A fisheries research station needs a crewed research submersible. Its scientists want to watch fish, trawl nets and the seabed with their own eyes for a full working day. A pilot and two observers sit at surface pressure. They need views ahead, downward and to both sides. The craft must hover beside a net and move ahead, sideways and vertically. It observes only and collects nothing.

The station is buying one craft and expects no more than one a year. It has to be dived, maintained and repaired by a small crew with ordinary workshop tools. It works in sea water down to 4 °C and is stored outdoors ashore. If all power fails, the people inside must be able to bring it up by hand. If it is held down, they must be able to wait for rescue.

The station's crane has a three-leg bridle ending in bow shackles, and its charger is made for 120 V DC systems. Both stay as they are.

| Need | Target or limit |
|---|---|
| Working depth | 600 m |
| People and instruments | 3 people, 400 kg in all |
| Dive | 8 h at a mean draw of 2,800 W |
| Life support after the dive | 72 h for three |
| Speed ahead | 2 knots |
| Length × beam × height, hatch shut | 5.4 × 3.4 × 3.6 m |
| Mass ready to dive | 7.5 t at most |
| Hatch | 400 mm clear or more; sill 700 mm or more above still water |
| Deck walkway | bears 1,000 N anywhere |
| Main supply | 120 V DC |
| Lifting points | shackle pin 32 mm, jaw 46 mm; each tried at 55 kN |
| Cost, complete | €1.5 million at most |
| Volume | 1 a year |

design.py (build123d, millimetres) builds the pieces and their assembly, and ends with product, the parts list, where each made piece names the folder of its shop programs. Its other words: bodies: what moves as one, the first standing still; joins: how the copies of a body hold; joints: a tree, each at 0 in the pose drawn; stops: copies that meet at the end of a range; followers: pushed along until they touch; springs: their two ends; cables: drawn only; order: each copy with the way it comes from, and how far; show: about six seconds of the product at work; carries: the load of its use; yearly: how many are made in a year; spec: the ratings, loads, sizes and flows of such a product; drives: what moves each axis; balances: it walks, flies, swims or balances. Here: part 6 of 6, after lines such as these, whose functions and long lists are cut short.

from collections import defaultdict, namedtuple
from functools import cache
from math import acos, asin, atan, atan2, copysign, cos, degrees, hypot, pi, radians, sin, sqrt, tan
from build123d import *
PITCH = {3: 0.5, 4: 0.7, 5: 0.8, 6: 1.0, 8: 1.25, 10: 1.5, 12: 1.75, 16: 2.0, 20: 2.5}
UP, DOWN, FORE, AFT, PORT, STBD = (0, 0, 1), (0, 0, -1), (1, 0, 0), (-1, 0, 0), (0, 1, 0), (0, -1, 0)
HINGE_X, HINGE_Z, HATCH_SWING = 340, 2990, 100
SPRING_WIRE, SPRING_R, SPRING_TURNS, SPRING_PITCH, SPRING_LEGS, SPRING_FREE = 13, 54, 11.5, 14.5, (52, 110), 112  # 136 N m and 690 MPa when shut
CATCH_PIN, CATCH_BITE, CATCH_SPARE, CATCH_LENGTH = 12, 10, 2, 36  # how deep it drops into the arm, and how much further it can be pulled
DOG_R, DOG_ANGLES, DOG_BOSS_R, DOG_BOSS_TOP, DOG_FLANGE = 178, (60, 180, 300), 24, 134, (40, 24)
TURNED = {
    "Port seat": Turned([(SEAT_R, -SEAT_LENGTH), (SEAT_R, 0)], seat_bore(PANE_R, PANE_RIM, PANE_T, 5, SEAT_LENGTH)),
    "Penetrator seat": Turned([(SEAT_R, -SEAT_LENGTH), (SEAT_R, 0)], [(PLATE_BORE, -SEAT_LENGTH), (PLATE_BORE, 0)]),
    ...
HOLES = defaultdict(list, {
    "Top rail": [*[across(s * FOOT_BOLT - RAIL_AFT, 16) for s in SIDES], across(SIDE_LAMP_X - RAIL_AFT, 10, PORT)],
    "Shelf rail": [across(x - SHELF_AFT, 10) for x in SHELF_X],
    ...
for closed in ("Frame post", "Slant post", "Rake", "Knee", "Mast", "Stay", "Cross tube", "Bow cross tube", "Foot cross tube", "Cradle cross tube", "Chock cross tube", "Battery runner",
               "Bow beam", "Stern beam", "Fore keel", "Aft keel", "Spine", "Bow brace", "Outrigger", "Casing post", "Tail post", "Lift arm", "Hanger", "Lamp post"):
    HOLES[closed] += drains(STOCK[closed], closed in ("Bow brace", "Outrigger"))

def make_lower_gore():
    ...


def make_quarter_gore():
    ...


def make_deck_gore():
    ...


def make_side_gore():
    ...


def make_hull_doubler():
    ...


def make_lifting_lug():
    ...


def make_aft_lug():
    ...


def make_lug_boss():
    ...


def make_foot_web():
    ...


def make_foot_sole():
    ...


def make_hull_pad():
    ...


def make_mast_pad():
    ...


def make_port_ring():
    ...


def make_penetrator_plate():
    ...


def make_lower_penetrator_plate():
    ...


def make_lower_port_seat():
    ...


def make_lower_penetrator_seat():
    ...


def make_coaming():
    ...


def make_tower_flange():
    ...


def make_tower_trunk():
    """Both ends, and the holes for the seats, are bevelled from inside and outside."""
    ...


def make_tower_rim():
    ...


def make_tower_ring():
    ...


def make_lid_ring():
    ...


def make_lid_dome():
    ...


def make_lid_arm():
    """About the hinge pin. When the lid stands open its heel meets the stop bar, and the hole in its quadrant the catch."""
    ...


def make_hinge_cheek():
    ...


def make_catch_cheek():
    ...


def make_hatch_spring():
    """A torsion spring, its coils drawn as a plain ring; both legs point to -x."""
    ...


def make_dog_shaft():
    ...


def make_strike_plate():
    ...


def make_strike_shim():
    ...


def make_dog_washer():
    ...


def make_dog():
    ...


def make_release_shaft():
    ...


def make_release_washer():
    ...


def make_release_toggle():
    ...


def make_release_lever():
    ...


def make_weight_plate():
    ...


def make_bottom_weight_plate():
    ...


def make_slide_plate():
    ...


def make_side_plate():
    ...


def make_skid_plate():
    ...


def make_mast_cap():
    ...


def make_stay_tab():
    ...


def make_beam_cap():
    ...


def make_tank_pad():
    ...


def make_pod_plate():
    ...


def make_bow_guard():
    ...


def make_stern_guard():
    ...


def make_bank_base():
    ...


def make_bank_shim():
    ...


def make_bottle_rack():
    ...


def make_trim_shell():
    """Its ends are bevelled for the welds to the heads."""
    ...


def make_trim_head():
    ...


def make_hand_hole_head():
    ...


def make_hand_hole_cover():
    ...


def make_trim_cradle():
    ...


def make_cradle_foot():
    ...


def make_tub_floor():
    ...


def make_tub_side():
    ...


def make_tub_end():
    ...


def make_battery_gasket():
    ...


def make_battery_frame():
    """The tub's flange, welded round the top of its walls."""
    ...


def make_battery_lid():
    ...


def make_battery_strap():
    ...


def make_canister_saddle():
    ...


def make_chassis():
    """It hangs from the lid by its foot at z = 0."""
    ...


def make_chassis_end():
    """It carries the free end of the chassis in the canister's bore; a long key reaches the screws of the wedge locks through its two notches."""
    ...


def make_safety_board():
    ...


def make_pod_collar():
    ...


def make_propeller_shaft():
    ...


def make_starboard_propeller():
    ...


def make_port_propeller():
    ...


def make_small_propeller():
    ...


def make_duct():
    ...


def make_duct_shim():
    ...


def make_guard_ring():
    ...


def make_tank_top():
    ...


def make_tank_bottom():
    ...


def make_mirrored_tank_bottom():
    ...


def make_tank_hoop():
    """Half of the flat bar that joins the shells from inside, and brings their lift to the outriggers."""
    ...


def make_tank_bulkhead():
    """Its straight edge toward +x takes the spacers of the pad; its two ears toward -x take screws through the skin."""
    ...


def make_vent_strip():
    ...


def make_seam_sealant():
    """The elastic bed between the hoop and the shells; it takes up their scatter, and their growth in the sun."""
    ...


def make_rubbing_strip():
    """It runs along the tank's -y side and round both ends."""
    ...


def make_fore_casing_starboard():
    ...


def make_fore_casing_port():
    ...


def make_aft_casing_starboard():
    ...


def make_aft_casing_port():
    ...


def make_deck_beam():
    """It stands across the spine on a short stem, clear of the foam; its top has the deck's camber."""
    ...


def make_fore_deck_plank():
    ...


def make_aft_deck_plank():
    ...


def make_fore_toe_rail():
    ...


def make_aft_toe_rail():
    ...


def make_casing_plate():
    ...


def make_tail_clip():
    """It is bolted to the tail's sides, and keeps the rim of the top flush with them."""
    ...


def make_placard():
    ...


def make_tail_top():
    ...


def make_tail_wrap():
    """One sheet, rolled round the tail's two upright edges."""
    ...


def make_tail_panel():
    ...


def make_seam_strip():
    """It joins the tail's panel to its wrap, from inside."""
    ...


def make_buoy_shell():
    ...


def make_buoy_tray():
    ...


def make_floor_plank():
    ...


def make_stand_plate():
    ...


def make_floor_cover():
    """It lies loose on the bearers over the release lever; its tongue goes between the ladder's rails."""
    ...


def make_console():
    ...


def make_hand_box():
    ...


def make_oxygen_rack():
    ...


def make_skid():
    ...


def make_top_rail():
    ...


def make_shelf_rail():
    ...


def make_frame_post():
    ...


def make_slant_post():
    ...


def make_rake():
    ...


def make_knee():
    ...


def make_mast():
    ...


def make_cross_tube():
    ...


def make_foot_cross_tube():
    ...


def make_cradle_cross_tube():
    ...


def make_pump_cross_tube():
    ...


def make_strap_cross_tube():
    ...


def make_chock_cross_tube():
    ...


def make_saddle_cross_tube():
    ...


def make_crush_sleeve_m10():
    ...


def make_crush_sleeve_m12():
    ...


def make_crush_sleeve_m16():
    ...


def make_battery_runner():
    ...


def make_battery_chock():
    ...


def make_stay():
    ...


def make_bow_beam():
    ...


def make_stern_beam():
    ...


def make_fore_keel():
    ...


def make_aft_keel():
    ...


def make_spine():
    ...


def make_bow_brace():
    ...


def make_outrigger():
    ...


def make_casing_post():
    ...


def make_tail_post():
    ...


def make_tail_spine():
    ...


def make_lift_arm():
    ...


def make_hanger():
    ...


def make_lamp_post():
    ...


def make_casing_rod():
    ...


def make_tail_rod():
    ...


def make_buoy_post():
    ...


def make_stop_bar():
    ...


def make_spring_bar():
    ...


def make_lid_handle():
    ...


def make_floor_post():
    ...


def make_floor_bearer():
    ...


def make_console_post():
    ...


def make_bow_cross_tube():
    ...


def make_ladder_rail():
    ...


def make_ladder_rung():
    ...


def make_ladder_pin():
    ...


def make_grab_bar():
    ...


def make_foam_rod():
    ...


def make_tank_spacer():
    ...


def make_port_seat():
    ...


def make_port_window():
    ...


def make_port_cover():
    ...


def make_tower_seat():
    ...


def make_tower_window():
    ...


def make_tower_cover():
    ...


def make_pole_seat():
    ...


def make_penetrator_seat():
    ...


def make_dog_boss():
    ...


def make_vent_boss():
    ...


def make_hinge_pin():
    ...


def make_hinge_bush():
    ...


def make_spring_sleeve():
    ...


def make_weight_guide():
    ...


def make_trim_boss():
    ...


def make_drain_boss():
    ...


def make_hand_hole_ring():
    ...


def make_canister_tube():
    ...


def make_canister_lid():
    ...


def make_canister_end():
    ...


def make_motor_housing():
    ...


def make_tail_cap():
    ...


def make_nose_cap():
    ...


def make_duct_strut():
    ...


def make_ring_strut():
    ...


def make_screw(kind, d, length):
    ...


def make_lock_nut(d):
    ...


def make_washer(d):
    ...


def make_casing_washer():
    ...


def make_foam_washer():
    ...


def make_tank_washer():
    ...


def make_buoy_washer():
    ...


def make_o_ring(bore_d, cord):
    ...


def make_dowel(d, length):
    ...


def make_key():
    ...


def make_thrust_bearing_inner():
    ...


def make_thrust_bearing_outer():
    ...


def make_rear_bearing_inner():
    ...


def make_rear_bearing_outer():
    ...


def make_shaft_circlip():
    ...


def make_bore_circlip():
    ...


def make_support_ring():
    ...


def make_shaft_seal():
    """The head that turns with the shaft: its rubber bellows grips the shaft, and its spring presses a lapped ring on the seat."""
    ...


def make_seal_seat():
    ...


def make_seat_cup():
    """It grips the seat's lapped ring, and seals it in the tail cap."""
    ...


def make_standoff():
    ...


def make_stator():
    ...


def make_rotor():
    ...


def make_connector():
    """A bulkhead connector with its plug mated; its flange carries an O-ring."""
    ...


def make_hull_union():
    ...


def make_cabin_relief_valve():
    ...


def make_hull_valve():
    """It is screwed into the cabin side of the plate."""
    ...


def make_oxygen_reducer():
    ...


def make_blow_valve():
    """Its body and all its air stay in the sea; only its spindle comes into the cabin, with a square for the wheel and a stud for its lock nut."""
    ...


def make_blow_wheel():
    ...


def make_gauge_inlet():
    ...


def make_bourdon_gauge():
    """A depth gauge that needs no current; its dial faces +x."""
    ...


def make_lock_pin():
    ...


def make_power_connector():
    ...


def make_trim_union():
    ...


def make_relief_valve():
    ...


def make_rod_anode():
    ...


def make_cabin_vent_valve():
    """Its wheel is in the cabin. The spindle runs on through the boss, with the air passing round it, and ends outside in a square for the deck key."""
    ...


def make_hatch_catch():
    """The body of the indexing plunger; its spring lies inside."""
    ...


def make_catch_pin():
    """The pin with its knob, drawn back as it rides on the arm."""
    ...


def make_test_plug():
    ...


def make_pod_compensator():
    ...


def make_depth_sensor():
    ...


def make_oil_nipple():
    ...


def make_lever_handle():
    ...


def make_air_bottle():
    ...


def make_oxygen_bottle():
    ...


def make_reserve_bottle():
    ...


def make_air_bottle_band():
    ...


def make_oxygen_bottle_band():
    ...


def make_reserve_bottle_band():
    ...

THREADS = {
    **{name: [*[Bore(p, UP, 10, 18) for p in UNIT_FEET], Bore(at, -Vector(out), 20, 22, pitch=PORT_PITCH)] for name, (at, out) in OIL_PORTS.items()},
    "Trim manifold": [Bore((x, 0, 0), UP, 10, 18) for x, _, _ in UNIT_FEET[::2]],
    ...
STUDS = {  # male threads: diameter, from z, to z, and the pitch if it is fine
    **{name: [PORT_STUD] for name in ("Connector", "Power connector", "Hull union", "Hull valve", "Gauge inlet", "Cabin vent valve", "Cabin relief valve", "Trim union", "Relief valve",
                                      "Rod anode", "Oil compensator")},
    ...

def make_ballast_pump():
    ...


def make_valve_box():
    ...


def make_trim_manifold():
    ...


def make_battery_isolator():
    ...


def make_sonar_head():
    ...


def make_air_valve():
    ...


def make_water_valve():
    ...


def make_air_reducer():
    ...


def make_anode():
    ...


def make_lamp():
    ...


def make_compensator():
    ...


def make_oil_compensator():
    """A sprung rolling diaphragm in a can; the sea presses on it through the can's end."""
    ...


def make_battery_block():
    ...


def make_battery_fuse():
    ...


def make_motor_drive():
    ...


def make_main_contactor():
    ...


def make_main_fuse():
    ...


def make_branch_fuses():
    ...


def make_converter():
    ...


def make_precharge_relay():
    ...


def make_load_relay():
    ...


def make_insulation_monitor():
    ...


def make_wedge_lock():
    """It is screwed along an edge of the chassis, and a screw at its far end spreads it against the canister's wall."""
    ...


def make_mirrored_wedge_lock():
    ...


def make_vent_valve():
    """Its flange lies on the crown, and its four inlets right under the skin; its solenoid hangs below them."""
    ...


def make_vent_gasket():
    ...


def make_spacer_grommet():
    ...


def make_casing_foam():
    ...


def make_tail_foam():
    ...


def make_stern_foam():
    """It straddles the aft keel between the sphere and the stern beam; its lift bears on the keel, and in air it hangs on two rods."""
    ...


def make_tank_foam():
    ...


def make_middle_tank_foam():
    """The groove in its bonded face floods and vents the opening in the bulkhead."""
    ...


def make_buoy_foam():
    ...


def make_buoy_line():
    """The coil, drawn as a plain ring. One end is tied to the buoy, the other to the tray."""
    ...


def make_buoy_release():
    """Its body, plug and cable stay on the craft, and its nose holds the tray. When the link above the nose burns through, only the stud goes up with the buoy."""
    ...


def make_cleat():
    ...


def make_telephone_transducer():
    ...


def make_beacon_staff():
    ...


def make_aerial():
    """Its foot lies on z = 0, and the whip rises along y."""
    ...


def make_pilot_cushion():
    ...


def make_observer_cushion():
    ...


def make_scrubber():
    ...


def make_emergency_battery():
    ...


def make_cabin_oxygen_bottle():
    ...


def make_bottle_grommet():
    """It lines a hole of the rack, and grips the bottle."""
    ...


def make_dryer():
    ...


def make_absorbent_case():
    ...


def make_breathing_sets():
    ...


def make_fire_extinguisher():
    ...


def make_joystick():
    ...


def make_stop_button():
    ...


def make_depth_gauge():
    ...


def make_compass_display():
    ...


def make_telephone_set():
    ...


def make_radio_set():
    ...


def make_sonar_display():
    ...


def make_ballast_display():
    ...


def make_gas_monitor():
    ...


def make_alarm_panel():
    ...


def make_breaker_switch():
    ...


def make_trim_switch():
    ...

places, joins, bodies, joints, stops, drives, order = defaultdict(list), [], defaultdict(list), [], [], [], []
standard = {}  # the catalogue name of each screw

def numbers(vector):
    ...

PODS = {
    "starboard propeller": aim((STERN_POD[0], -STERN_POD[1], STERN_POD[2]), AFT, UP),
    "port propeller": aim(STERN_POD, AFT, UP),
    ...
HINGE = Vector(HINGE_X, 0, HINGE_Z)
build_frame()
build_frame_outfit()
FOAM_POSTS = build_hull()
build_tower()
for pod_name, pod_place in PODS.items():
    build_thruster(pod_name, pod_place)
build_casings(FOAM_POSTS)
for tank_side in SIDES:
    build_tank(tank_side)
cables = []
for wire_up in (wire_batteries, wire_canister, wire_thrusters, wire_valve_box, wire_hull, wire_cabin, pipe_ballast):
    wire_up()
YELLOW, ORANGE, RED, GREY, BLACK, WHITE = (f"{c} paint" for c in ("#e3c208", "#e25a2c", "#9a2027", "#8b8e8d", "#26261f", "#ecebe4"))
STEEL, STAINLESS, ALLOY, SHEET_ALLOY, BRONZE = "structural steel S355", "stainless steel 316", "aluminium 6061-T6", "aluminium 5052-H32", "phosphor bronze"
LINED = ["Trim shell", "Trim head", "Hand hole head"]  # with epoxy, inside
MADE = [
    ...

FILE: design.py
    (STAINLESS, RED, ["Lower port seat", "Lower penetrator seat", "Lower penetrator plate", "Pole seat"]),
    (STAINLESS, "stainless steel", ["Dog", "Strike shim", "Bank shim", "Duct shim", "Tank spacer", "Hinge pin", "Release lever", "Release toggle", "Weight guide", "Propeller shaft", "Duct strut", "Ring strut",
                                    "Hand hole ring", "Hand hole cover", "Vent strip"]),
    ("stainless spring steel 301", YELLOW, ["Hatch spring"]),
    (BRONZE, "bronze", ["Dog shaft", "Dog washer", "Strike plate", "Release shaft", "Hinge bush"]),
    (BRONZE, "#3b3424 paint", ["Starboard propeller", "Port propeller", "Small propeller"]),
    (ALLOY, YELLOW, ["Motor housing", "Tail cap", "Nose cap", "Pod collar", "Fore toe rail", "Aft toe rail"]),
    (ALLOY, "#4a4c48 paint", ["Canister tube", "Canister lid", "Canister end", "Canister saddle"]),
    ("aluminium A356", YELLOW, ["Duct"]),
    (SHEET_ALLOY, BLACK, ["Guard ring", "Console", "Hand box", "Oxygen rack", "Tail clip", "Casing plate"]),
    (SHEET_ALLOY, ORANGE, ["Tail wrap", "Tail panel"]),
    (SHEET_ALLOY, WHITE, ["Placard", "Buoy tray"]),
    (SHEET_ALLOY, GREY, ["Battery lid", "Tank hoop", "Tank bulkhead", "Seam strip", "Fore deck plank", "Aft deck plank"]),
    (SHEET_ALLOY, "#5d574b paint", ["Tub floor", "Tub side", "Tub end", "Battery frame"]),
    (SHEET_ALLOY, "aluminium", ["Chassis", "Chassis end", "Floor plank", "Floor cover"]),
    ("ASA", "#e3c208 plastic", ["Tank top", "Tank bottom", "Mirrored tank bottom", "Fore casing starboard", "Fore casing port", "Aft casing starboard", "Aft casing port", "Tail top"]),
    ("ASA", "#b8232e plastic", ["Buoy shell"]),
    ("ASA", "#e25a2c plastic", ["Port cover", "Tower cover"]),
    ("acrylic", "clear", ["Port window", "Tower window"]),
    ("acetal (POM)", "black plastic", ["Spring sleeve", "Release washer", "Slide plate"]),
    ("rubber CR", "black rubber", ["Hull pad", "Mast pad"]),
    ("rubber NBR", "black rubber", ["Battery gasket"]),
    ("FR4", "green plastic", ["Safety board"]),
]
FOAM = "syntactic buoyancy block for 600 m, 400 kg/m3, shaped by its maker"
PLUNGER = "sprung indexing plunger M20 x 1.5 with knob, pin 12, stroke 12"
BOUGHT = {  # catalogue name, material, finish, grams
    "Stator": ("frameless brushless motor 120 V 1.5 kW, 18 N m, sensorless", "steel", "copper", 5200),
    "Rotor": ("frameless brushless motor 120 V 1.5 kW, 18 N m, sensorless", "steel", "blackened steel", 2500),
    "Thrust bearing inner": ("double-row angular contact ball bearing 3205, 25 x 52 x 20.6", "steel", "steel", 60),
    "Thrust bearing outer": ("double-row angular contact ball bearing 3205, 25 x 52 x 20.6", "steel", "steel", 120),
    "Shaft circlip": ("circlip DIN 471 25 x 1.2", "spring steel", "blackened steel", 2),
    "Bore circlip": ("circlip DIN 472 52 x 2", "spring steel", "blackened steel", 8),
    "Shaft seal": ("head of a rubber bellows face seal EN 12756, 25, silicon carbide and NBR, either hand, 12 bar", "rubber NBR", "black rubber", 45),
    "Seal seat": ("lapped seat ring of a face seal EN 12756, 25, silicon carbide", "ceramic", "dark grey plastic", 10),
    "Seat cup": ("seat cup of a face seal EN 12756, 25, for a bore of 40", "rubber NBR", "black rubber", 3),
    "Key": ("parallel key DIN 6885 A 6 x 6 x 40", STAINLESS, "stainless steel", 11),
    "Support ring": ("support ring DIN 988 S 25 x 35 x 2", "spring steel", "steel", 7),
    "Connector": ("underwater bulkhead connector M20 x 1.5 with O-ring face seal and its plug, 250 V 60 A", STAINLESS, "black rubber", 180),
    "Hull union": ("compression union M20 x 1.5 for oxygen with bonded seal and flow fuse, 250 bar", STAINLESS, "stainless steel", 180),
    "Hull valve": ("inboard hull stop valve M20 x 1.5 with bonded seal and hand wheel, cleaned for oxygen, 250 bar", STAINLESS, "stainless steel", 600),
    "Gauge inlet": ("sea inlet M20 x 1.5 with bonded seal, sintered filter and flow fuse, 100 bar", STAINLESS, "stainless steel", 180),
    "Bourdon gauge": ("mechanical depth gauge 100, 0 to 1000 m, with a swivel union M12 x 1.5", STAINLESS, "#dcdcd4 paint", 600),
    "Oxygen reducer": ("oxygen reducer M12 x 1.5 with contents gauge and dosing flow meter, 200 bar, 0.3 to 3 L/min", "brass", "#5b9bd0 paint", 650),
    "Blow valve": ("hand blow valve M20 x 1.5 with bonded seal, sealed through-hull spindle with a square of 11, and two outlets with check valves, 100 bar", STAINLESS, "stainless steel", 750),
    "Blow wheel": ("hand wheel 70 with a square hole of 11", "aluminium", "#a82a35 paint", 130),
    "Cabin relief valve": ("relief valve M20 x 1.5 with bonded seal, opens outward at 0.1 bar, tight against 100 bar", STAINLESS, "stainless steel", 200),
    "Lock pin": ("detent pin 10 x 32 with a sprung ball and a knob", STAINLESS, "red plastic", 70),
    "Power connector": ("underwater bulkhead connector M20 x 1.5 with O-ring face seal and its plug, single pole, 250 V 200 A", STAINLESS, "black rubber", 220),
    "Cabin vent valve": ("hand stop valve M20 x 1.5 with bonded seal and a through spindle with a square of 11, 100 bar", STAINLESS, "stainless steel", 360),
    "Hatch catch": (PLUNGER, STAINLESS, "stainless steel", 70),
    "Catch pin": (PLUNGER, STAINLESS, "black plastic", 50),
    "Trim union": ("bulkhead compression union M20 x 1.5 with bonded seal, 100 bar", STAINLESS, "stainless steel", 180),
    "Relief valve": ("relief valve M20 x 1.5 with bonded seal, opens outward at 12 bar, tight against 100 bar", STAINLESS, "stainless steel", 200),
    "Rod anode": ("zinc rod anode 16 x 200 on a plug M20 x 1.5 with bonded seal", "zinc", "zinc", 380),
    "Test plug": ("screw plug M12 x 1.5 with bonded seal", STAINLESS, "stainless steel", 25),
    "Depth sensor": ("pressure sensor M12 x 1.5 with bonded seal, 100 bar, 24 V, CAN", STAINLESS, "stainless steel", 110),
    "Pod compensator": ("sprung piston oil compensator 40 ml, bias 0.3 bar, M12 x 1.5, with bonded seal and fill valve", STAINLESS, "black plastic", 160),
    "Oil nipple": ("hose nipple M12 x 1.5 with bonded seal", STAINLESS, "stainless steel", 25),
    "Lever handle": ("fixed handle DIN 39 M10", "bakelite", "red plastic", 120),
    "Casing washer": ("large washer ISO 7093 M8, 24 x 2", STAINLESS, "stainless steel", 6),
    "Foam washer": ("large washer ISO 7093 M16, 50 x 3", STAINLESS, "stainless steel", 41),
    "Tank washer": ("large washer ISO 7093 M6, 18 x 1.6", STAINLESS, "stainless steel", 3),
    "Buoy washer": ("large washer ISO 7093 M10, 30 x 2.5", STAINLESS, "stainless steel", 12),
    "Standoff": ("male-female spacer M3 x 8", "brass", "brass", 2),
    "Air bottle": ("air bottle 45 L 200 bar with valve", "steel", "#3a2c26 paint", 62000),
    "Oxygen bottle": ("oxygen bottle 15 L 200 bar with valve", "steel", "#2f3133 paint", 20000),
    "Reserve bottle": ("reserve air bottle 9 L 200 bar with valve", "steel", "#c9a410 paint", 13000),
    "Air bottle band": ("rubber-lined T-bolt band clamp 238 to 250", STAINLESS, "stainless steel", 380),
    "Oxygen bottle band": ("rubber-lined T-bolt band clamp 136 to 144", STAINLESS, "stainless steel", 230),
    "Reserve bottle band": ("rubber-lined T-bolt band clamp 106 to 114", STAINLESS, "stainless steel", 190),
    "Ballast pump": ("oil-filled sea water pump unit 120 V 1.1 kW, 70 bar", STAINLESS, "#5a4a38 paint", 58000),
    "Valve box": ("oil-filled junction and solenoid valve box 24 V", STAINLESS, "#5d574b paint", 42000),
    "Trim manifold": ("sea water manifold of four solenoid valves 24 V, sprung shut, 100 bar, with a flow limiter and a flow meter", STAINLESS, "#2f5f9a paint", 14000),
    "Battery isolator": ("oil-filled two-pole battery contactor 250 V DC 200 A with compensator, coil 24 V 4 W, 600 m", STAINLESS, "#26261f paint", 6500),
    "Sonar head": ("scanning sonar with echo sounder 24 V 6 W, 600 m", "aluminium", "#26261f paint", 1400),
    "Air valve": ("ball valve 3/4 inch, 250 bar", STAINLESS, "#a82a35 paint", 1300),
    "Air reducer": ("pressure reducer 3/4 inch, 200 bar to 10 bar over the sea, with a pressure sender 24 V", "brass", "#3a2c26 paint", 1600),
    "Water valve": ("ball valve 3/4 inch for sea water, 100 bar", STAINLESS, "#2f5f9a paint", 1300),
    "Vent valve": ("solenoid vent valve 1 1/2 inch 24 V, drop-in, with a four-hole flange", "PVC", "#e3c208 plastic", 900),
    "Vent gasket": ("flat gasket 116 x 76 x 2 for the vent valve's flange", "rubber EPDM", "black rubber", 14),
    "Spacer grommet": ("sealing sleeve 20 x 30 x 26", "rubber EPDM", "black rubber", 10),
    "Seam sealant": ("elastic polyurethane marine sealant, 1.2 L", "rubber", "black rubber", 1500),
    "Anode": ("zinc anode 1 kg", "zinc", "zinc", 1000),
    "Lamp": ("underwater floodlight 120 V 250 W, 600 m", STAINLESS, "#d8d4c0 paint", 2400),
    "Compensator": ("oil pressure compensator 3 L, bias 0.05 bar, with a gas relief valve at 0.1 bar", STAINLESS, "#26261f paint", 5800),
    "Oil compensator": ("screw-in oil compensator 1 L, bias 0.3 bar, M20 x 1.5, with bonded seal, fill valve and relief valve", "acetal (POM)", "black plastic", 1900),
    "Battery block": ("lead-acid traction battery 12 V 300 Ah", "PP", "#3c3c3c plastic", 81000),
    "Battery fuse": ("bolted fuse link 160 A 150 V DC, oil-proof", "PBT-GF30", "white plastic", 120),
    "Motor drive": ("sensorless brushless motor drive 120 V 30 A", "aluminium", "#1f4f8f paint", 520),
    "Main contactor": ("DC contactor 200 V 150 A, coil 24 V 6 W with suppressor and an auxiliary contact", "PBT-GF30", "black plastic", 430),
    "Main fuse": ("fuse 125 A 250 V DC in its holder", "PBT-GF30", "white plastic", 210),
    "Branch fuses": ("two-way holder with fuses 10 x 38, 25 A and 5 A, 250 V DC", "PBT-GF30", "white plastic", 120),
    "Converter": ("isolated DC converter 120 V to 24 V 300 W", "aluminium", "aluminium", 650),
    "Precharge relay": ("precharge relay with a resistor of 47 ohm 50 W, a time-out of 3 s and a contactor interlock, 200 V DC, coil 24 V", "aluminium", "black plastic", 180),
    "Load relay": ("DC relay 200 V 30 A, coil 24 V 2 W with suppressor", "PBT-GF30", "black plastic", 130),
    "Insulation monitor": ("insulation monitor for unearthed 120 V DC, alarm under 50 kohm", "PBT-GF30", "#dcdcd4 plastic", 150),
    "Wedge lock": ("wedge-lock thermal clamp rail 530, right hand, for a bore of 226", "aluminium", "aluminium", 850),
    "Mirrored wedge lock": ("wedge-lock thermal clamp rail 530, left hand, for a bore of 226", "aluminium", "aluminium", 850),
    "Casing foam": (FOAM, "syntactic", "#ddd6b8 plastic", 52300),
    "Tail foam": (FOAM, "syntactic", "#ddd6b8 plastic", 29900),
    "Stern foam": (FOAM, "syntactic", "#4a4c48 paint", 89800),
    "Tank foam": (FOAM, "syntactic", "#ddd6b8 plastic", 21800),
    "Middle tank foam": (FOAM, "syntactic", "#ddd6b8 plastic", 33400),
    "Buoy foam": (FOAM, "syntactic", "#ddd6b8 plastic", 4700),
    "Buoy line": ("coil of braided HMPE line, 700 m x 2 mm", "HDPE", "white plastic", 1800),
    "Buoy release": ("burn-link release 24 V with a side plug, M16 foot and nose, M10 stud, 600 m", STAINLESS, "stainless steel", 850),
    "Rubbing strip": ("EPDM fender profile 56 x 22, cut to length and drilled", "rubber EPDM", "#26261f rubber", 4700),
    "Cleat": ("double bollard 240", STAINLESS, YELLOW, 2300),
    "Telephone transducer": ("acoustic telephone transducer 25 kHz 20 W", "PVC", "#ecebe4 plastic", 2800),
    "Beacon staff": ("flashing beacon 24 V 5 W on its staff", STAINLESS, "#d8d4c0 paint", 1300),
    "Aerial": ("pressure-proof VHF aerial", STAINLESS, "#a9b4bd paint", 1900),
    "Pilot cushion": ("fire-resistant kneeling cushion", "foam", "#27384a plastic", 500),
    "Observer cushion": ("fire-resistant kneeling cushion", "foam", "#27384a plastic", 400),
    "Scrubber": ("soda lime scrubber with fan 24 V 10 W", "aluminium", "#dcdcd4 paint", 11000),
    "Absorbent case": ("sealed case of lithium hydroxide curtains, 13 kg, 72 hours for three, on its bracket", "aluminium", "#dcdcd4 paint", 16000),
    "Breathing sets": ("case of three closed-circuit emergency breathing sets, on its bracket", "aluminium", "#e25a2c paint", 9000),
    "Fire extinguisher": ("water mist fire extinguisher 2 L, on its bracket", "steel", "#a82a35 paint", 4200),
    "Dryer": ("silica gel dryer", "aluminium", "#dcdcd4 paint", 3500),
    "Emergency battery": ("sealed emergency battery 24 V 28 Ah with a 15 A fuse", "ABS", "#3c3c3c plastic", 18000),
    "Cabin oxygen bottle": ("oxygen bottle 0.8 L 200 bar with its own regulator, gauge and flow selector", "steel", "#5b9bd0 paint", 2000),
    "Bottle grommet": ("flanged rubber grommet 70 x 74", "silicone", "black rubber", 14),
    "Joystick": ("two-axis Hall joystick 24 V, sprung to zero, with its clamp nut", "PA6", "black plastic", 220),
    "Stop button": ("emergency stop button 22 mm, 24 V, with its clamp nut", "PA6", "red plastic", 70),
    "Depth gauge": ("depth and cabin pressure display 24 V, with its clamp nut", "ABS", "#dcdcd4 plastic", 260),
    "Compass display": ("compass, roll and pitch display 24 V, with its clamp nut", "ABS", "#dcdcd4 plastic", 260),
    "Sonar display": ("sonar and echo sounder display 24 V, with its clamp nut", "ABS", "black plastic", 350),
    "Ballast display": ("display 24 V for both air banks and the trim tank's contents, with its clamp nut", "ABS", "#dcdcd4 plastic", 260),
    "Gas monitor": ("oxygen and carbon dioxide monitor 24 V with alarm and a cell of its own, with its clamp nut", "ABS", "#dcdcd4 plastic", 380),
    "Alarm panel": ("leak and earth fault alarm 24 V with buzzer, with its clamp nut", "ABS", "black plastic", 200),
    "Trim switch": ("toggle switch 24 V, fill, off and empty, sprung to off, with its clamp nut", "PA6", "black plastic", 40),
    "Telephone set": ("acoustic telephone set 24 V with speaker and microphone, with its clamp nut", "ABS", "black plastic", 400),
    "Radio set": ("VHF radio 24 V 6 W with speaker and microphone, with its clamp nut", "ABS", "black plastic", 400),
    "Breaker switch": ("toggle circuit breaker 24 V 10 A with a locking lever, with its clamp nut", "PA6", "black plastic", 45),
}
TWINS = {"Side gore": "Deck gore", "Lower port seat": "Port seat", "Lower penetrator seat": "Penetrator seat", "Lower penetrator plate": "Penetrator plate"}  # the same piece under other paint


def thread_of(male, d, start, end, pitch=0):
    return {"male": male, "d": d, "pitch": pitch or PITCH.get(d, 2), "from": numbers(start), "to": numbers(end)}


def piece_list():
    pieces = {}
    for material, finish, names in MADE:
        for name in names:
            model = TWINS.get(name, name)
            pieces[name] = {"folder": model.lower().replace(" ", "_"), "material": material, "finish": finish}
            if name in LINED:
                pieces[name]["inside"] = WHITE
            planned = [thread_of(True, d, (0, 0, z0), (0, 0, z1)) for d, z0, z1 in TURNED[model].threads] if model in TURNED else []
            planned += [thread_of(False, h.d, h.at, Vector(h.at) + Vector(h.along) * h.tap, h.pitch) for h in HOLES[model] if h.tap]
            if planned:
                pieces[name]["threads"] = planned
    for name, (sold_as, material, finish, grams) in BOUGHT.items():
        pieces[name] = {"bought": sold_as, "material": material, "finish": finish, "grams": grams}
        threads = [thread_of(False, h.d, h.at, Vector(h.at) + Vector(h.along) * h.depth, h.pitch) for h in THREADS.get(name, [])]
        threads += [thread_of(True, d, (0, 0, z0), (0, 0, z1), *fine) for d, z0, z1, *fine in STUDS.get(name, [])]
        if threads:
            pieces[name]["threads"] = threads
    for name in places:
        kind, _, size = name.rpartition(" ")
        sold_as = standard.get(name) or {"Lock nut": "ISO7040", "Washer": "ISO7089", "Dowel": "ISO2338"}.get(kind)
        if sold_as:
            pieces[name] = {"bought": sold_as if name in standard else f"{sold_as} {size}", "material": STAINLESS, "finish": "stainless steel"}
        elif kind == "O-ring":
            pieces[name] = {"bought": f"ORING {size}", "material": "rubber NBR", "finish": "black rubber"}
        elif kind == "Rear bearing":
            pieces[name] = {"bought": "BEARING 6204"}
    for name in ("Shaft circlip", "Bore circlip"):
        pieces[name]["flexible"] = True
    return pieces


def copies(name, shape):
    return [place * shape for place in places[name]]


if __name__ == "__main__":
    assembly = Compound(children=[
        *copies("Skid", make_skid()),  # Skid
        *copies("Frame post", make_frame_post()),  # Frame post
        *copies("Slant post", make_slant_post()),  # Slant post
        *copies("Top rail", make_top_rail()),  # Top rail
        *copies("Crush sleeve M16", make_crush_sleeve_m16()),  # Crush sleeve M16
        *copies("Crush sleeve M10", make_crush_sleeve_m10()),  # Crush sleeve M10
        *copies("Rake", make_rake()),  # Rake
        *copies("Knee", make_knee()),  # Knee
        *copies("Mast", make_mast()),  # Mast
        *copies("Mast cap", make_mast_cap()),  # Mast cap
        *copies("Shelf rail", make_shelf_rail()),  # Shelf rail
        *copies("Side plate", make_side_plate()),  # Side plate
        *copies("Skid plate", make_skid_plate()),  # Skid plate
        *copies("Stay", make_stay()),  # Stay
        *copies("Stay tab", make_stay_tab()),  # Stay tab
        *copies("Saddle cross tube", make_saddle_cross_tube()),  # Saddle cross tube
        *copies("Crush sleeve M12", make_crush_sleeve_m12()),  # Crush sleeve M12
        *copies("Pump cross tube", make_pump_cross_tube()),  # Pump cross tube
        *copies("Strap cross tube", make_strap_cross_tube()),  # Strap cross tube
        *copies("Cross tube", make_cross_tube()),  # Cross tube
        *copies("Chock cross tube", make_chock_cross_tube()),  # Chock cross tube
        *copies("Battery runner", make_battery_runner()),  # Battery runner
        *copies("Cradle cross tube", make_cradle_cross_tube()),  # Cradle cross tube
        *copies("Foot cross tube", make_foot_cross_tube()),  # Foot cross tube
        *copies("Bow cross tube", make_bow_cross_tube()),  # Bow cross tube
        *copies("Ballast pump", make_ballast_pump()),  # Ballast pump
        *copies("Oil compensator", make_oil_compensator()),  # Oil compensator
        *copies("Hex bolt M10x65", make_screw("Hex bolt", 10, 65)),  # Hex bolt M10x65
        *copies("Valve box", make_valve_box()),  # Valve box
        *copies("Trim manifold", make_trim_manifold()),  # Trim manifold
        *copies("Battery isolator", make_battery_isolator()),  # Battery isolator
        *copies("Trim shell", make_trim_shell()),  # Trim shell
        *copies("Drain boss", make_drain_boss()),  # Drain boss
        *copies("Trim head", make_trim_head()),  # Trim head
        *copies("Hand hole head", make_hand_hole_head()),  # Hand hole head
        *copies("Hand hole ring", make_hand_hole_ring()),  # Hand hole ring
        *copies("O-ring 142x4", make_o_ring(142, 4)),  # O-ring 142x4
        *copies("Hand hole cover", make_hand_hole_cover()),  # Hand hole cover
        *copies("Trim boss", make_trim_boss()),  # Trim boss
        *copies("Trim union", make_trim_union()),  # Trim union
        *copies("Trim cradle", make_trim_cradle()),  # Trim cradle
        *copies("Cradle foot", make_cradle_foot()),  # Cradle foot
        *copies("Relief valve", make_relief_valve()),  # Relief valve
        *copies("Rod anode", make_rod_anode()),  # Rod anode
        *copies("Hex bolt M12x65", make_screw("Hex bolt", 12, 65)),  # Hex bolt M12x65
        *copies("Bank base", make_bank_base()),  # Bank base
        *copies("Bottle rack", make_bottle_rack()),  # Bottle rack
        *copies("Air bottle band", make_air_bottle_band()),  # Air bottle band
        *copies("Oxygen bottle band", make_oxygen_bottle_band()),  # Oxygen bottle band
        *copies("Reserve bottle band", make_reserve_bottle_band()),  # Reserve bottle band
        *copies("Air bottle", make_air_bottle()),  # Air bottle
        *copies("Oxygen bottle", make_oxygen_bottle()),  # Oxygen bottle
        *copies("Reserve bottle", make_reserve_bottle()),  # Reserve bottle
        *copies("Bank shim", make_bank_shim()),  # Bank shim
        *copies("Air reducer", make_air_reducer()),  # Air reducer
        *copies("Air valve", make_air_valve()),  # Air valve
        *copies("Water valve", make_water_valve()),  # Water valve
        *copies("Anode", make_anode()),  # Anode
        *copies("Compensator", make_compensator()),  # Compensator
        *copies("Hex bolt M12x20", make_screw("Hex bolt", 12, 20)),  # Hex bolt M12x20
        *copies("Tub floor", make_tub_floor()),  # Tub floor
        *copies("Tub side", make_tub_side()),  # Tub side
        *copies("Tub end", make_tub_end()),  # Tub end
        *copies("Battery frame", make_battery_frame()),  # Battery frame
        *copies("Battery block", make_battery_block()),  # Battery block
        *copies("Battery fuse", make_battery_fuse()),  # Battery fuse
        *copies("Hex bolt M8x16", make_screw("Hex bolt", 8, 16)),  # Hex bolt M8x16
        *copies("Battery gasket", make_battery_gasket()),  # Battery gasket
        *copies("Battery lid", make_battery_lid()),  # Battery lid
        *copies("Power connector", make_power_connector()),  # Power connector
        *copies("Oil nipple", make_oil_nipple()),  # Oil nipple
        *copies("Cap screw M6x25", make_screw("Cap screw", 6, 25)),  # Cap screw M6x25
        *copies("Battery chock", make_battery_chock()),  # Battery chock
        *copies("Battery strap", make_battery_strap()),  # Battery strap
        *copies("Hex bolt M10x70", make_screw("Hex bolt", 10, 70)),  # Hex bolt M10x70
        *copies("Lock nut M10", make_lock_nut(10)),  # Lock nut M10
        *copies("Lamp", make_lamp()),  # Lamp
        *copies("Canister lid", make_canister_lid()),  # Canister lid
        *copies("O-ring 223x4", make_o_ring(223, 4)),  # O-ring 223x4
        *copies("Connector", make_connector()),  # Connector
        *copies("Depth sensor", make_depth_sensor()),  # Depth sensor
        *copies("Chassis", make_chassis()),  # Chassis
        *copies("Chassis end", make_chassis_end()),  # Chassis end
        *copies("Cap screw M6x16", make_screw("Cap screw", 6, 16)),  # Cap screw M6x16
        *copies("Motor drive", make_motor_drive()),  # Motor drive
        *copies("Washer M4", make_washer(4)),  # Washer M4
        *copies("Cap screw M4x8", make_screw("Cap screw", 4, 8)),  # Cap screw M4x8
        *copies("Main contactor", make_main_contactor()),  # Main contactor
        *copies("Main fuse", make_main_fuse()),  # Main fuse
        *copies("Converter", make_converter()),  # Converter
        *copies("Branch fuses", make_branch_fuses()),  # Branch fuses
        *copies("Precharge relay", make_precharge_relay()),  # Precharge relay
        *copies("Insulation monitor", make_insulation_monitor()),  # Insulation monitor
        *copies("Load relay", make_load_relay()),  # Load relay
        *copies("Wedge lock", make_wedge_lock()),  # Wedge lock
        *copies("Mirrored wedge lock", make_mirrored_wedge_lock()),  # Mirrored wedge lock
        *copies("Cap screw M4x16", make_screw("Cap screw", 4, 16)),  # Cap screw M4x16
        *copies("Standoff", make_standoff()),  # Standoff
        *copies("Safety board", make_safety_board()),  # Safety board
        *copies("Cap screw M3x6", make_screw("Cap screw", 3, 6)),  # Cap screw M3x6
        *copies("Canister tube", make_canister_tube()),  # Canister tube
        *copies("Canister saddle", make_canister_saddle()),  # Canister saddle
        *copies("Cap screw M8x35", make_screw("Cap screw", 8, 35)),  # Cap screw M8x35
        *copies("Canister end", make_canister_end()),  # Canister end
        *copies("Test plug", make_test_plug()),  # Test plug
        *copies("Cap screw M6x40", make_screw("Cap screw", 6, 40)),  # Cap screw M6x40
        *copies("Sonar head", make_sonar_head()),  # Sonar head
        *copies("Pole seat", make_pole_seat()),  # Pole seat
        *copies("Lower gore", make_lower_gore()),  # Lower gore
        *copies("Lower port seat", make_lower_port_seat()),  # Lower port seat
        *copies("Lower penetrator seat", make_lower_penetrator_seat()),  # Lower penetrator seat
        *copies("Floor post", make_floor_post()),  # Floor post
        *copies("Floor bearer", make_floor_bearer()),  # Floor bearer
        *copies("Stand plate", make_stand_plate()),  # Stand plate
        *copies("Console post", make_console_post()),  # Console post
        *copies("Ladder rail", make_ladder_rail()),  # Ladder rail
        *copies("Ladder rung", make_ladder_rung()),  # Ladder rung
        *copies("Deck gore", make_deck_gore()),  # Deck gore
        *copies("Quarter gore", make_quarter_gore()),  # Quarter gore
        *copies("Port seat", make_port_seat()),  # Port seat
        *copies("Side gore", make_side_gore()),  # Side gore
        *copies("Penetrator seat", make_penetrator_seat()),  # Penetrator seat
        *copies("Coaming", make_coaming()),  # Coaming
        *copies("Ladder pin", make_ladder_pin()),  # Ladder pin
        *copies("Lifting lug", make_lifting_lug()),  # Lifting lug
        *copies("Lug boss", make_lug_boss()),  # Lug boss
        *copies("Aft lug", make_aft_lug()),  # Aft lug
        *copies("Foot web", make_foot_web()),  # Foot web
        *copies("Foot sole", make_foot_sole()),  # Foot sole
        *copies("Hull doubler", make_hull_doubler()),  # Hull doubler
        *copies("Fore keel", make_fore_keel()),  # Fore keel
        *copies("Casing post", make_casing_post()),  # Casing post
        *copies("Spine", make_spine()),  # Spine
        *copies("Casing rod", make_casing_rod()),  # Casing rod
        *copies("Outrigger", make_outrigger()),  # Outrigger
        *copies("Tank pad", make_tank_pad()),  # Tank pad
        *copies("Bow brace", make_bow_brace()),  # Bow brace
        *copies("Bow beam", make_bow_beam()),  # Bow beam
        *copies("Beam cap", make_beam_cap()),  # Beam cap
        *copies("Bow guard", make_bow_guard()),  # Bow guard
        *copies("Deck beam", make_deck_beam()),  # Deck beam
        *copies("Aft keel", make_aft_keel()),  # Aft keel
        *copies("Stern beam", make_stern_beam()),  # Stern beam
        *copies("Stern guard", make_stern_guard()),  # Stern guard
        *copies("Buoy post", make_buoy_post()),  # Buoy post
        *copies("Tail post", make_tail_post()),  # Tail post
        *copies("Tail spine", make_tail_spine()),  # Tail spine
        *copies("Tail rod", make_tail_rod()),  # Tail rod
        *copies("Pod plate", make_pod_plate()),  # Pod plate
        *copies("Hanger", make_hanger()),  # Hanger
        *copies("Lift arm", make_lift_arm()),  # Lift arm
        *copies("Lamp post", make_lamp_post()),  # Lamp post
        *copies("Foam rod", make_foam_rod()),  # Foam rod
        *copies("Stern foam", make_stern_foam()),  # Stern foam
        *copies("Foam washer", make_foam_washer()),  # Foam washer
        *copies("Hex bolt M16x30", make_screw("Hex bolt", 16, 30)),  # Hex bolt M16x30
        *copies("Port window", make_port_window()),  # Port window
        *copies("O-ring 199x5", make_o_ring(199, 5)),  # O-ring 199x5
        *copies("Port ring", make_port_ring()),  # Port ring
        *copies("Sunk screw M8x25", make_screw("Sunk screw", 8, 25)),  # Sunk screw M8x25
        *copies("Port cover", make_port_cover()),  # Port cover
        *copies("Button screw M6x30", make_screw("Button screw", 6, 30)),  # Button screw M6x30
        *copies("O-ring 218x5", make_o_ring(218, 5)),  # O-ring 218x5
        *copies("Lower penetrator plate", make_lower_penetrator_plate()),  # Lower penetrator plate
        *copies("Cap screw M8x55", make_screw("Cap screw", 8, 55)),  # Cap screw M8x55
        *copies("Blow valve", make_blow_valve()),  # Blow valve
        *copies("Hull union", make_hull_union()),  # Hull union
        *copies("Penetrator plate", make_penetrator_plate()),  # Penetrator plate
        *copies("Cabin relief valve", make_cabin_relief_valve()),  # Cabin relief valve
        *copies("Gauge inlet", make_gauge_inlet()),  # Gauge inlet
        *copies("Hull valve", make_hull_valve()),  # Hull valve
        *copies("Oxygen reducer", make_oxygen_reducer()),  # Oxygen reducer
        *copies("Bourdon gauge", make_bourdon_gauge()),  # Bourdon gauge
        *copies("Blow wheel", make_blow_wheel()),  # Blow wheel
        *copies("Dowel 12x30", make_dowel(12, 30)),  # Dowel 12x30
        *copies("Release shaft", make_release_shaft()),  # Release shaft
        *copies("Release washer", make_release_washer()),  # Release washer
        *copies("O-ring 24.5x3", make_o_ring(24.5, 3)),  # O-ring 24.5x3
        *copies("Release lever", make_release_lever()),  # Release lever
        *copies("Washer M16", make_washer(16)),  # Washer M16
        *copies("Lock nut M16", make_lock_nut(16)),  # Lock nut M16
        *copies("Lever handle", make_lever_handle()),  # Lever handle
        *copies("Weight guide", make_weight_guide()),  # Weight guide
        *copies("Bottom weight plate", make_bottom_weight_plate()),  # Bottom weight plate
        *copies("Weight plate", make_weight_plate()),  # Weight plate
        *copies("Slide plate", make_slide_plate()),  # Slide plate
        *copies("Hex bolt M16x280", make_screw("Hex bolt", 16, 280)),  # Hex bolt M16x280
        *copies("Release toggle", make_release_toggle()),  # Release toggle
        *copies("Lock pin", make_lock_pin()),  # Lock pin
        *copies("Hand box", make_hand_box()),  # Hand box
        *copies("Joystick", make_joystick()),  # Joystick
        *copies("Stop button", make_stop_button()),  # Stop button
        *copies("Trim switch", make_trim_switch()),  # Trim switch
        *copies("Cap screw M6x10", make_screw("Cap screw", 6, 10)),  # Cap screw M6x10
        *copies("Console", make_console()),  # Console
        *copies("Depth gauge", make_depth_gauge()),  # Depth gauge
        *copies("Compass display", make_compass_display()),  # Compass display
        *copies("Sonar display", make_sonar_display()),  # Sonar display
        *copies("Ballast display", make_ballast_display()),  # Ballast display
        *copies("Gas monitor", make_gas_monitor()),  # Gas monitor
        *copies("Alarm panel", make_alarm_panel()),  # Alarm panel
        *copies("Telephone set", make_telephone_set()),  # Telephone set
        *copies("Radio set", make_radio_set()),  # Radio set
        *copies("Breaker switch", make_breaker_switch()),  # Breaker switch
        *copies("Fire extinguisher", make_fire_extinguisher()),  # Fire extinguisher
        *copies("Absorbent case", make_absorbent_case()),  # Absorbent case
        *copies("Breathing sets", make_breathing_sets()),  # Breathing sets
        *copies("Floor plank", make_floor_plank()),  # Floor plank
        *copies("Sunk screw M6x20", make_screw("Sunk screw", 6, 20)),  # Sunk screw M6x20
        *copies("Emergency battery", make_emergency_battery()),  # Emergency battery
        *copies("Cap screw M6x12", make_screw("Cap screw", 6, 12)),  # Cap screw M6x12
        *copies("Dryer", make_dryer()),  # Dryer
        *copies("Observer cushion", make_observer_cushion()),  # Observer cushion
        *copies("Scrubber", make_scrubber()),  # Scrubber
        *copies("Oxygen rack", make_oxygen_rack()),  # Oxygen rack
        *copies("Bottle grommet", make_bottle_grommet()),  # Bottle grommet
        *copies("Cabin oxygen bottle", make_cabin_oxygen_bottle()),  # Cabin oxygen bottle
        *copies("Floor cover", make_floor_cover()),  # Floor cover
        *copies("Pilot cushion", make_pilot_cushion()),  # Pilot cushion
        *copies("Hull pad", make_hull_pad()),  # Hull pad
        *copies("Mast pad", make_mast_pad()),  # Mast pad
        *copies("Hex bolt M16x75", make_screw("Hex bolt", 16, 75)),  # Hex bolt M16x75
        *copies("Hex bolt M12x70", make_screw("Hex bolt", 12, 70)),  # Hex bolt M12x70
        *copies("Tower flange", make_tower_flange()),  # Tower flange
        *copies("Tower trunk", make_tower_trunk()),  # Tower trunk
        *copies("Tower seat", make_tower_seat()),  # Tower seat
        *copies("Tower rim", make_tower_rim()),  # Tower rim
        *copies("Hinge cheek", make_hinge_cheek()),  # Hinge cheek
        *copies("Catch cheek", make_catch_cheek()),  # Catch cheek
        *copies("Stop bar", make_stop_bar()),  # Stop bar
        *copies("Strike shim", make_strike_shim()),  # Strike shim
        *copies("Strike plate", make_strike_plate()),  # Strike plate
        *copies("Sunk screw M5x12", make_screw("Sunk screw", 5, 12)),  # Sunk screw M5x12
        *copies("Tower window", make_tower_window()),  # Tower window
        *copies("O-ring 95x4", make_o_ring(95, 4)),  # O-ring 95x4
        *copies("Tower ring", make_tower_ring()),  # Tower ring
        *copies("Sunk screw M6x16", make_screw("Sunk screw", 6, 16)),  # Sunk screw M6x16
        *copies("Tower cover", make_tower_cover()),  # Tower cover
        *copies("Button screw M5x16", make_screw("Button screw", 5, 16)),  # Button screw M5x16
        *copies("O-ring 515x5", make_o_ring(515, 5)),  # O-ring 515x5
        *copies("Lid ring", make_lid_ring()),  # Lid ring
        *copies("Lid dome", make_lid_dome()),  # Lid dome
        *copies("Dog boss", make_dog_boss()),  # Dog boss
        *copies("Vent boss", make_vent_boss()),  # Vent boss
        *copies("Grab bar", make_grab_bar()),  # Grab bar
        *copies("Lid arm", make_lid_arm()),  # Lid arm
        *copies("Spring bar", make_spring_bar()),  # Spring bar
        *copies("Lid handle", make_lid_handle()),  # Lid handle
        *copies("Hinge bush", make_hinge_bush()),  # Hinge bush
        *copies("Cabin vent valve", make_cabin_vent_valve()),  # Cabin vent valve
        *copies("Dowel 10x24", make_dowel(10, 24)),  # Dowel 10x24
        *copies("Spring sleeve", make_spring_sleeve()),  # Spring sleeve
        *copies("Hatch spring", make_hatch_spring()),  # Hatch spring
        *copies("Hinge pin", make_hinge_pin()),  # Hinge pin
        *copies("Hatch catch", make_hatch_catch()),  # Hatch catch
        *copies("Catch pin", make_catch_pin()),  # Catch pin
        *copies("Dog shaft", make_dog_shaft()),  # Dog shaft
        *copies("Dog washer", make_dog_washer()),  # Dog washer
        *copies("O-ring 19.5x2.5", make_o_ring(19.5, 2.5)),  # O-ring 19.5x2.5
        *copies("Dog", make_dog()),  # Dog
        *copies("O-ring 510x8", make_o_ring(510, 8)),  # O-ring 510x8
        *copies("Hex bolt M10x40", make_screw("Hex bolt", 10, 40)),  # Hex bolt M10x40
        *copies("Propeller shaft", make_propeller_shaft()),  # Propeller shaft
        *copies("Thrust bearing inner", make_thrust_bearing_inner()),  # Thrust bearing inner

        *copies("Thrust bearing outer", make_thrust_bearing_outer()),  # Thrust bearing outer
        *copies("Shaft circlip", make_shaft_circlip()),  # Shaft circlip
        *copies("Support ring", make_support_ring()),  # Support ring
        *copies("Shaft seal", make_shaft_seal()),  # Shaft seal
        *copies("Tail cap", make_tail_cap()),  # Tail cap
        *copies("Seat cup", make_seat_cup()),  # Seat cup
        *copies("Seal seat", make_seal_seat()),  # Seal seat
        *copies("O-ring 105x3", make_o_ring(105, 3)),  # O-ring 105x3
        *copies("Bore circlip", make_bore_circlip()),  # Bore circlip
        *copies("Key", make_key()),  # Key
        *copies("Rotor", make_rotor()),  # Rotor
        *copies("Rear bearing inner", make_rear_bearing_inner()),  # Rear bearing inner
        *copies("Rear bearing outer", make_rear_bearing_outer()),  # Rear bearing outer
        *copies("Motor housing", make_motor_housing()),  # Motor housing
        *copies("Stator", make_stator()),  # Stator
        *copies("Cap screw M5x40", make_screw("Cap screw", 5, 40)),  # Cap screw M5x40
        *copies("Pod collar", make_pod_collar()),  # Pod collar
        *copies("Nose cap", make_nose_cap()),  # Nose cap
        *copies("Pod compensator", make_pod_compensator()),  # Pod compensator
        *copies("Cap screw M5x30", make_screw("Cap screw", 5, 30)),  # Cap screw M5x30
        *copies("Duct strut", make_duct_strut()),  # Duct strut
        *copies("Starboard propeller", make_starboard_propeller()),  # Starboard propeller
        *copies("Duct", make_duct()),  # Duct
        *copies("Duct shim", make_duct_shim()),  # Duct shim
        *copies("Button screw M8x40", make_screw("Button screw", 8, 40)),  # Button screw M8x40
        *copies("Button screw M8x45", make_screw("Button screw", 8, 45)),  # Button screw M8x45
        *copies("Cap screw M10x25", make_screw("Cap screw", 10, 25)),  # Cap screw M10x25
        *copies("Port propeller", make_port_propeller()),  # Port propeller
        *copies("Ring strut", make_ring_strut()),  # Ring strut
        *copies("Small propeller", make_small_propeller()),  # Small propeller
        *copies("Guard ring", make_guard_ring()),  # Guard ring
        *copies("Button screw M8x20", make_screw("Button screw", 8, 20)),  # Button screw M8x20
        *copies("Fore casing starboard", make_fore_casing_starboard()),  # Fore casing starboard
        *copies("Casing washer", make_casing_washer()),  # Casing washer
        *copies("Fore casing port", make_fore_casing_port()),  # Fore casing port
        *copies("Fore deck plank", make_fore_deck_plank()),  # Fore deck plank
        *copies("Aft deck plank", make_aft_deck_plank()),  # Aft deck plank
        *copies("Fore toe rail", make_fore_toe_rail()),  # Fore toe rail
        *copies("Aft toe rail", make_aft_toe_rail()),  # Aft toe rail
        *copies("Casing plate", make_casing_plate()),  # Casing plate
        *copies("Casing foam", make_casing_foam()),  # Casing foam
        *copies("Aft casing starboard", make_aft_casing_starboard()),  # Aft casing starboard
        *copies("Placard", make_placard()),  # Placard
        *copies("Button screw M8x25", make_screw("Button screw", 8, 25)),  # Button screw M8x25
        *copies("Aft casing port", make_aft_casing_port()),  # Aft casing port
        *copies("Aerial", make_aerial()),  # Aerial
        *copies("Button screw M8x30", make_screw("Button screw", 8, 30)),  # Button screw M8x30
        *copies("Buoy tray", make_buoy_tray()),  # Buoy tray
        *copies("Buoy line", make_buoy_line()),  # Buoy line
        *copies("Buoy foam", make_buoy_foam()),  # Buoy foam
        *copies("Buoy shell", make_buoy_shell()),  # Buoy shell
        *copies("Buoy release", make_buoy_release()),  # Buoy release
        *copies("Buoy washer", make_buoy_washer()),  # Buoy washer
        *copies("Tail foam", make_tail_foam()),  # Tail foam
        *copies("Tail wrap", make_tail_wrap()),  # Tail wrap
        *copies("Seam strip", make_seam_strip()),  # Seam strip
        *copies("Tail panel", make_tail_panel()),  # Tail panel
        *copies("Button screw M6x10", make_screw("Button screw", 6, 10)),  # Button screw M6x10
        *copies("Tail clip", make_tail_clip()),  # Tail clip
        *copies("Button screw M6x16", make_screw("Button screw", 6, 16)),  # Button screw M6x16
        *copies("Lock nut M6", make_lock_nut(6)),  # Lock nut M6
        *copies("Tail top", make_tail_top()),  # Tail top
        *copies("Cleat", make_cleat()),  # Cleat
        *copies("Cap screw M10x30", make_screw("Cap screw", 10, 30)),  # Cap screw M10x30
        *copies("Telephone transducer", make_telephone_transducer()),  # Telephone transducer
        *copies("Beacon staff", make_beacon_staff()),  # Beacon staff
        *copies("Tank hoop", make_tank_hoop()),  # Tank hoop
        *copies("Tank bulkhead", make_tank_bulkhead()),  # Tank bulkhead
        *copies("Tank foam", make_tank_foam()),  # Tank foam
        *copies("Middle tank foam", make_middle_tank_foam()),  # Middle tank foam
        *copies("Seam sealant", make_seam_sealant()),  # Seam sealant
        *copies("Tank top", make_tank_top()),  # Tank top
        *copies("Vent strip", make_vent_strip()),  # Vent strip
        *copies("Vent gasket", make_vent_gasket()),  # Vent gasket
        *copies("Vent valve", make_vent_valve()),  # Vent valve
        *copies("Tank bottom", make_tank_bottom()),  # Tank bottom
        *copies("Mirrored tank bottom", make_mirrored_tank_bottom()),  # Mirrored tank bottom
        *copies("Tank washer", make_tank_washer()),  # Tank washer
        *copies("Button screw M6x20", make_screw("Button screw", 6, 20)),  # Button screw M6x20
        *copies("Rubbing strip", make_rubbing_strip()),  # Rubbing strip
        *copies("Tank spacer", make_tank_spacer()),  # Tank spacer
        *copies("Spacer grommet", make_spacer_grommet()),  # Spacer grommet
        *copies("Hex bolt M10x80", make_screw("Hex bolt", 10, 80)),  # Hex bolt M10x80
    ])

DOGS = [f"dog {k + 1}" for k in range(len(DOG_ANGLES))]
product = {
    "name": "Crewed research submersible",
    "yearly": 1,
    "pieces": piece_list(),
    "bodies": {"frame": [], **bodies},
    "joins": joins,
    "joints": joints,
    "stops": stops,
    "followers": [{"joint": "drop weight", "between": ["Slide plate-1", "Release toggle-1"], "toward": 1}],
    "drives": drives,
    "balances": True,
    "springs": [{"copy": "Hatch spring-1", "from": ["frame", numbers(HINGE + Vector(-SPRING_LEGS[0], SPRING_TURNS * SPRING_PITCH / 2, -SPRING_R))],
                 "to": ["hatch", numbers(HINGE + Vector(-SPRING_LEGS[1], -SPRING_TURNS * SPRING_PITCH / 2, SPRING_R))]}],
    "cables": cables,
    "order": order,
    "show": [
        {"move": {dog: 90 for dog in DOGS}, "seconds": 0.6},
        {"move": {"hatch": HATCH_SWING}, "seconds": 1},
        {"move": {"catch": CATCH_BITE}, "seconds": 0.2},
        {"move": {"catch": 0}, "seconds": 0.2},
        {"move": {"hatch": 0}, "seconds": 1},
        {"move": {dog: 0 for dog in DOGS}, "seconds": 0.6},
        {"light": True, "seconds": 0.3},
        {"move": {name: -1440 if name == "port propeller" else 1440 for name in PODS}, "seconds": 2.5, "steady": True},
        {"move": {"floor cover": 200}, "seconds": 0.2},
        {"move": {"lock pin": 60}, "seconds": 0.2},
        {"move": {"weight release": 90}, "seconds": 0.4},
        {"move": {"drop weight": 250}, "seconds": 0.4},
    ],
    "carries": [{"on": ["Floor cover-1"], "newtons": 1000}, {"on": ["Ladder rung-3"], "newtons": 1000}, {"on": ["Floor plank-1", "Floor plank-2"], "newtons": 2000},
                {"on": ["Fore deck plank-1", "Aft deck plank-1"], "newtons": 2000}],
    "spec": {"grams": 6108000, "depth_m": 600, "volts": 120, "watts": 2800, "run_hours": 8, "use": "vehicle, outdoor, wet",
             "loads": [*[{"on": f"Lifting lug-{k}", "newtons": 55000, "way": UP} for k in (1, 2)], {"on": "Aft lug-1", "newtons": 55000, "way": UP},
                       {"on": "Tank bulkhead-1", "newtons": 9400, "way": UP},  # a tank's lift and the slam of a wave, at the tank's middle
                       {"on": "Duct-1", "newtons": 400, "way": FORE}, {"on": "Cleat-1", "newtons": 3000, "way": AFT},
                       {"joint": "weight release", "newtons": 250}, {"joint": "dog 1", "newtons": 250}]},
}
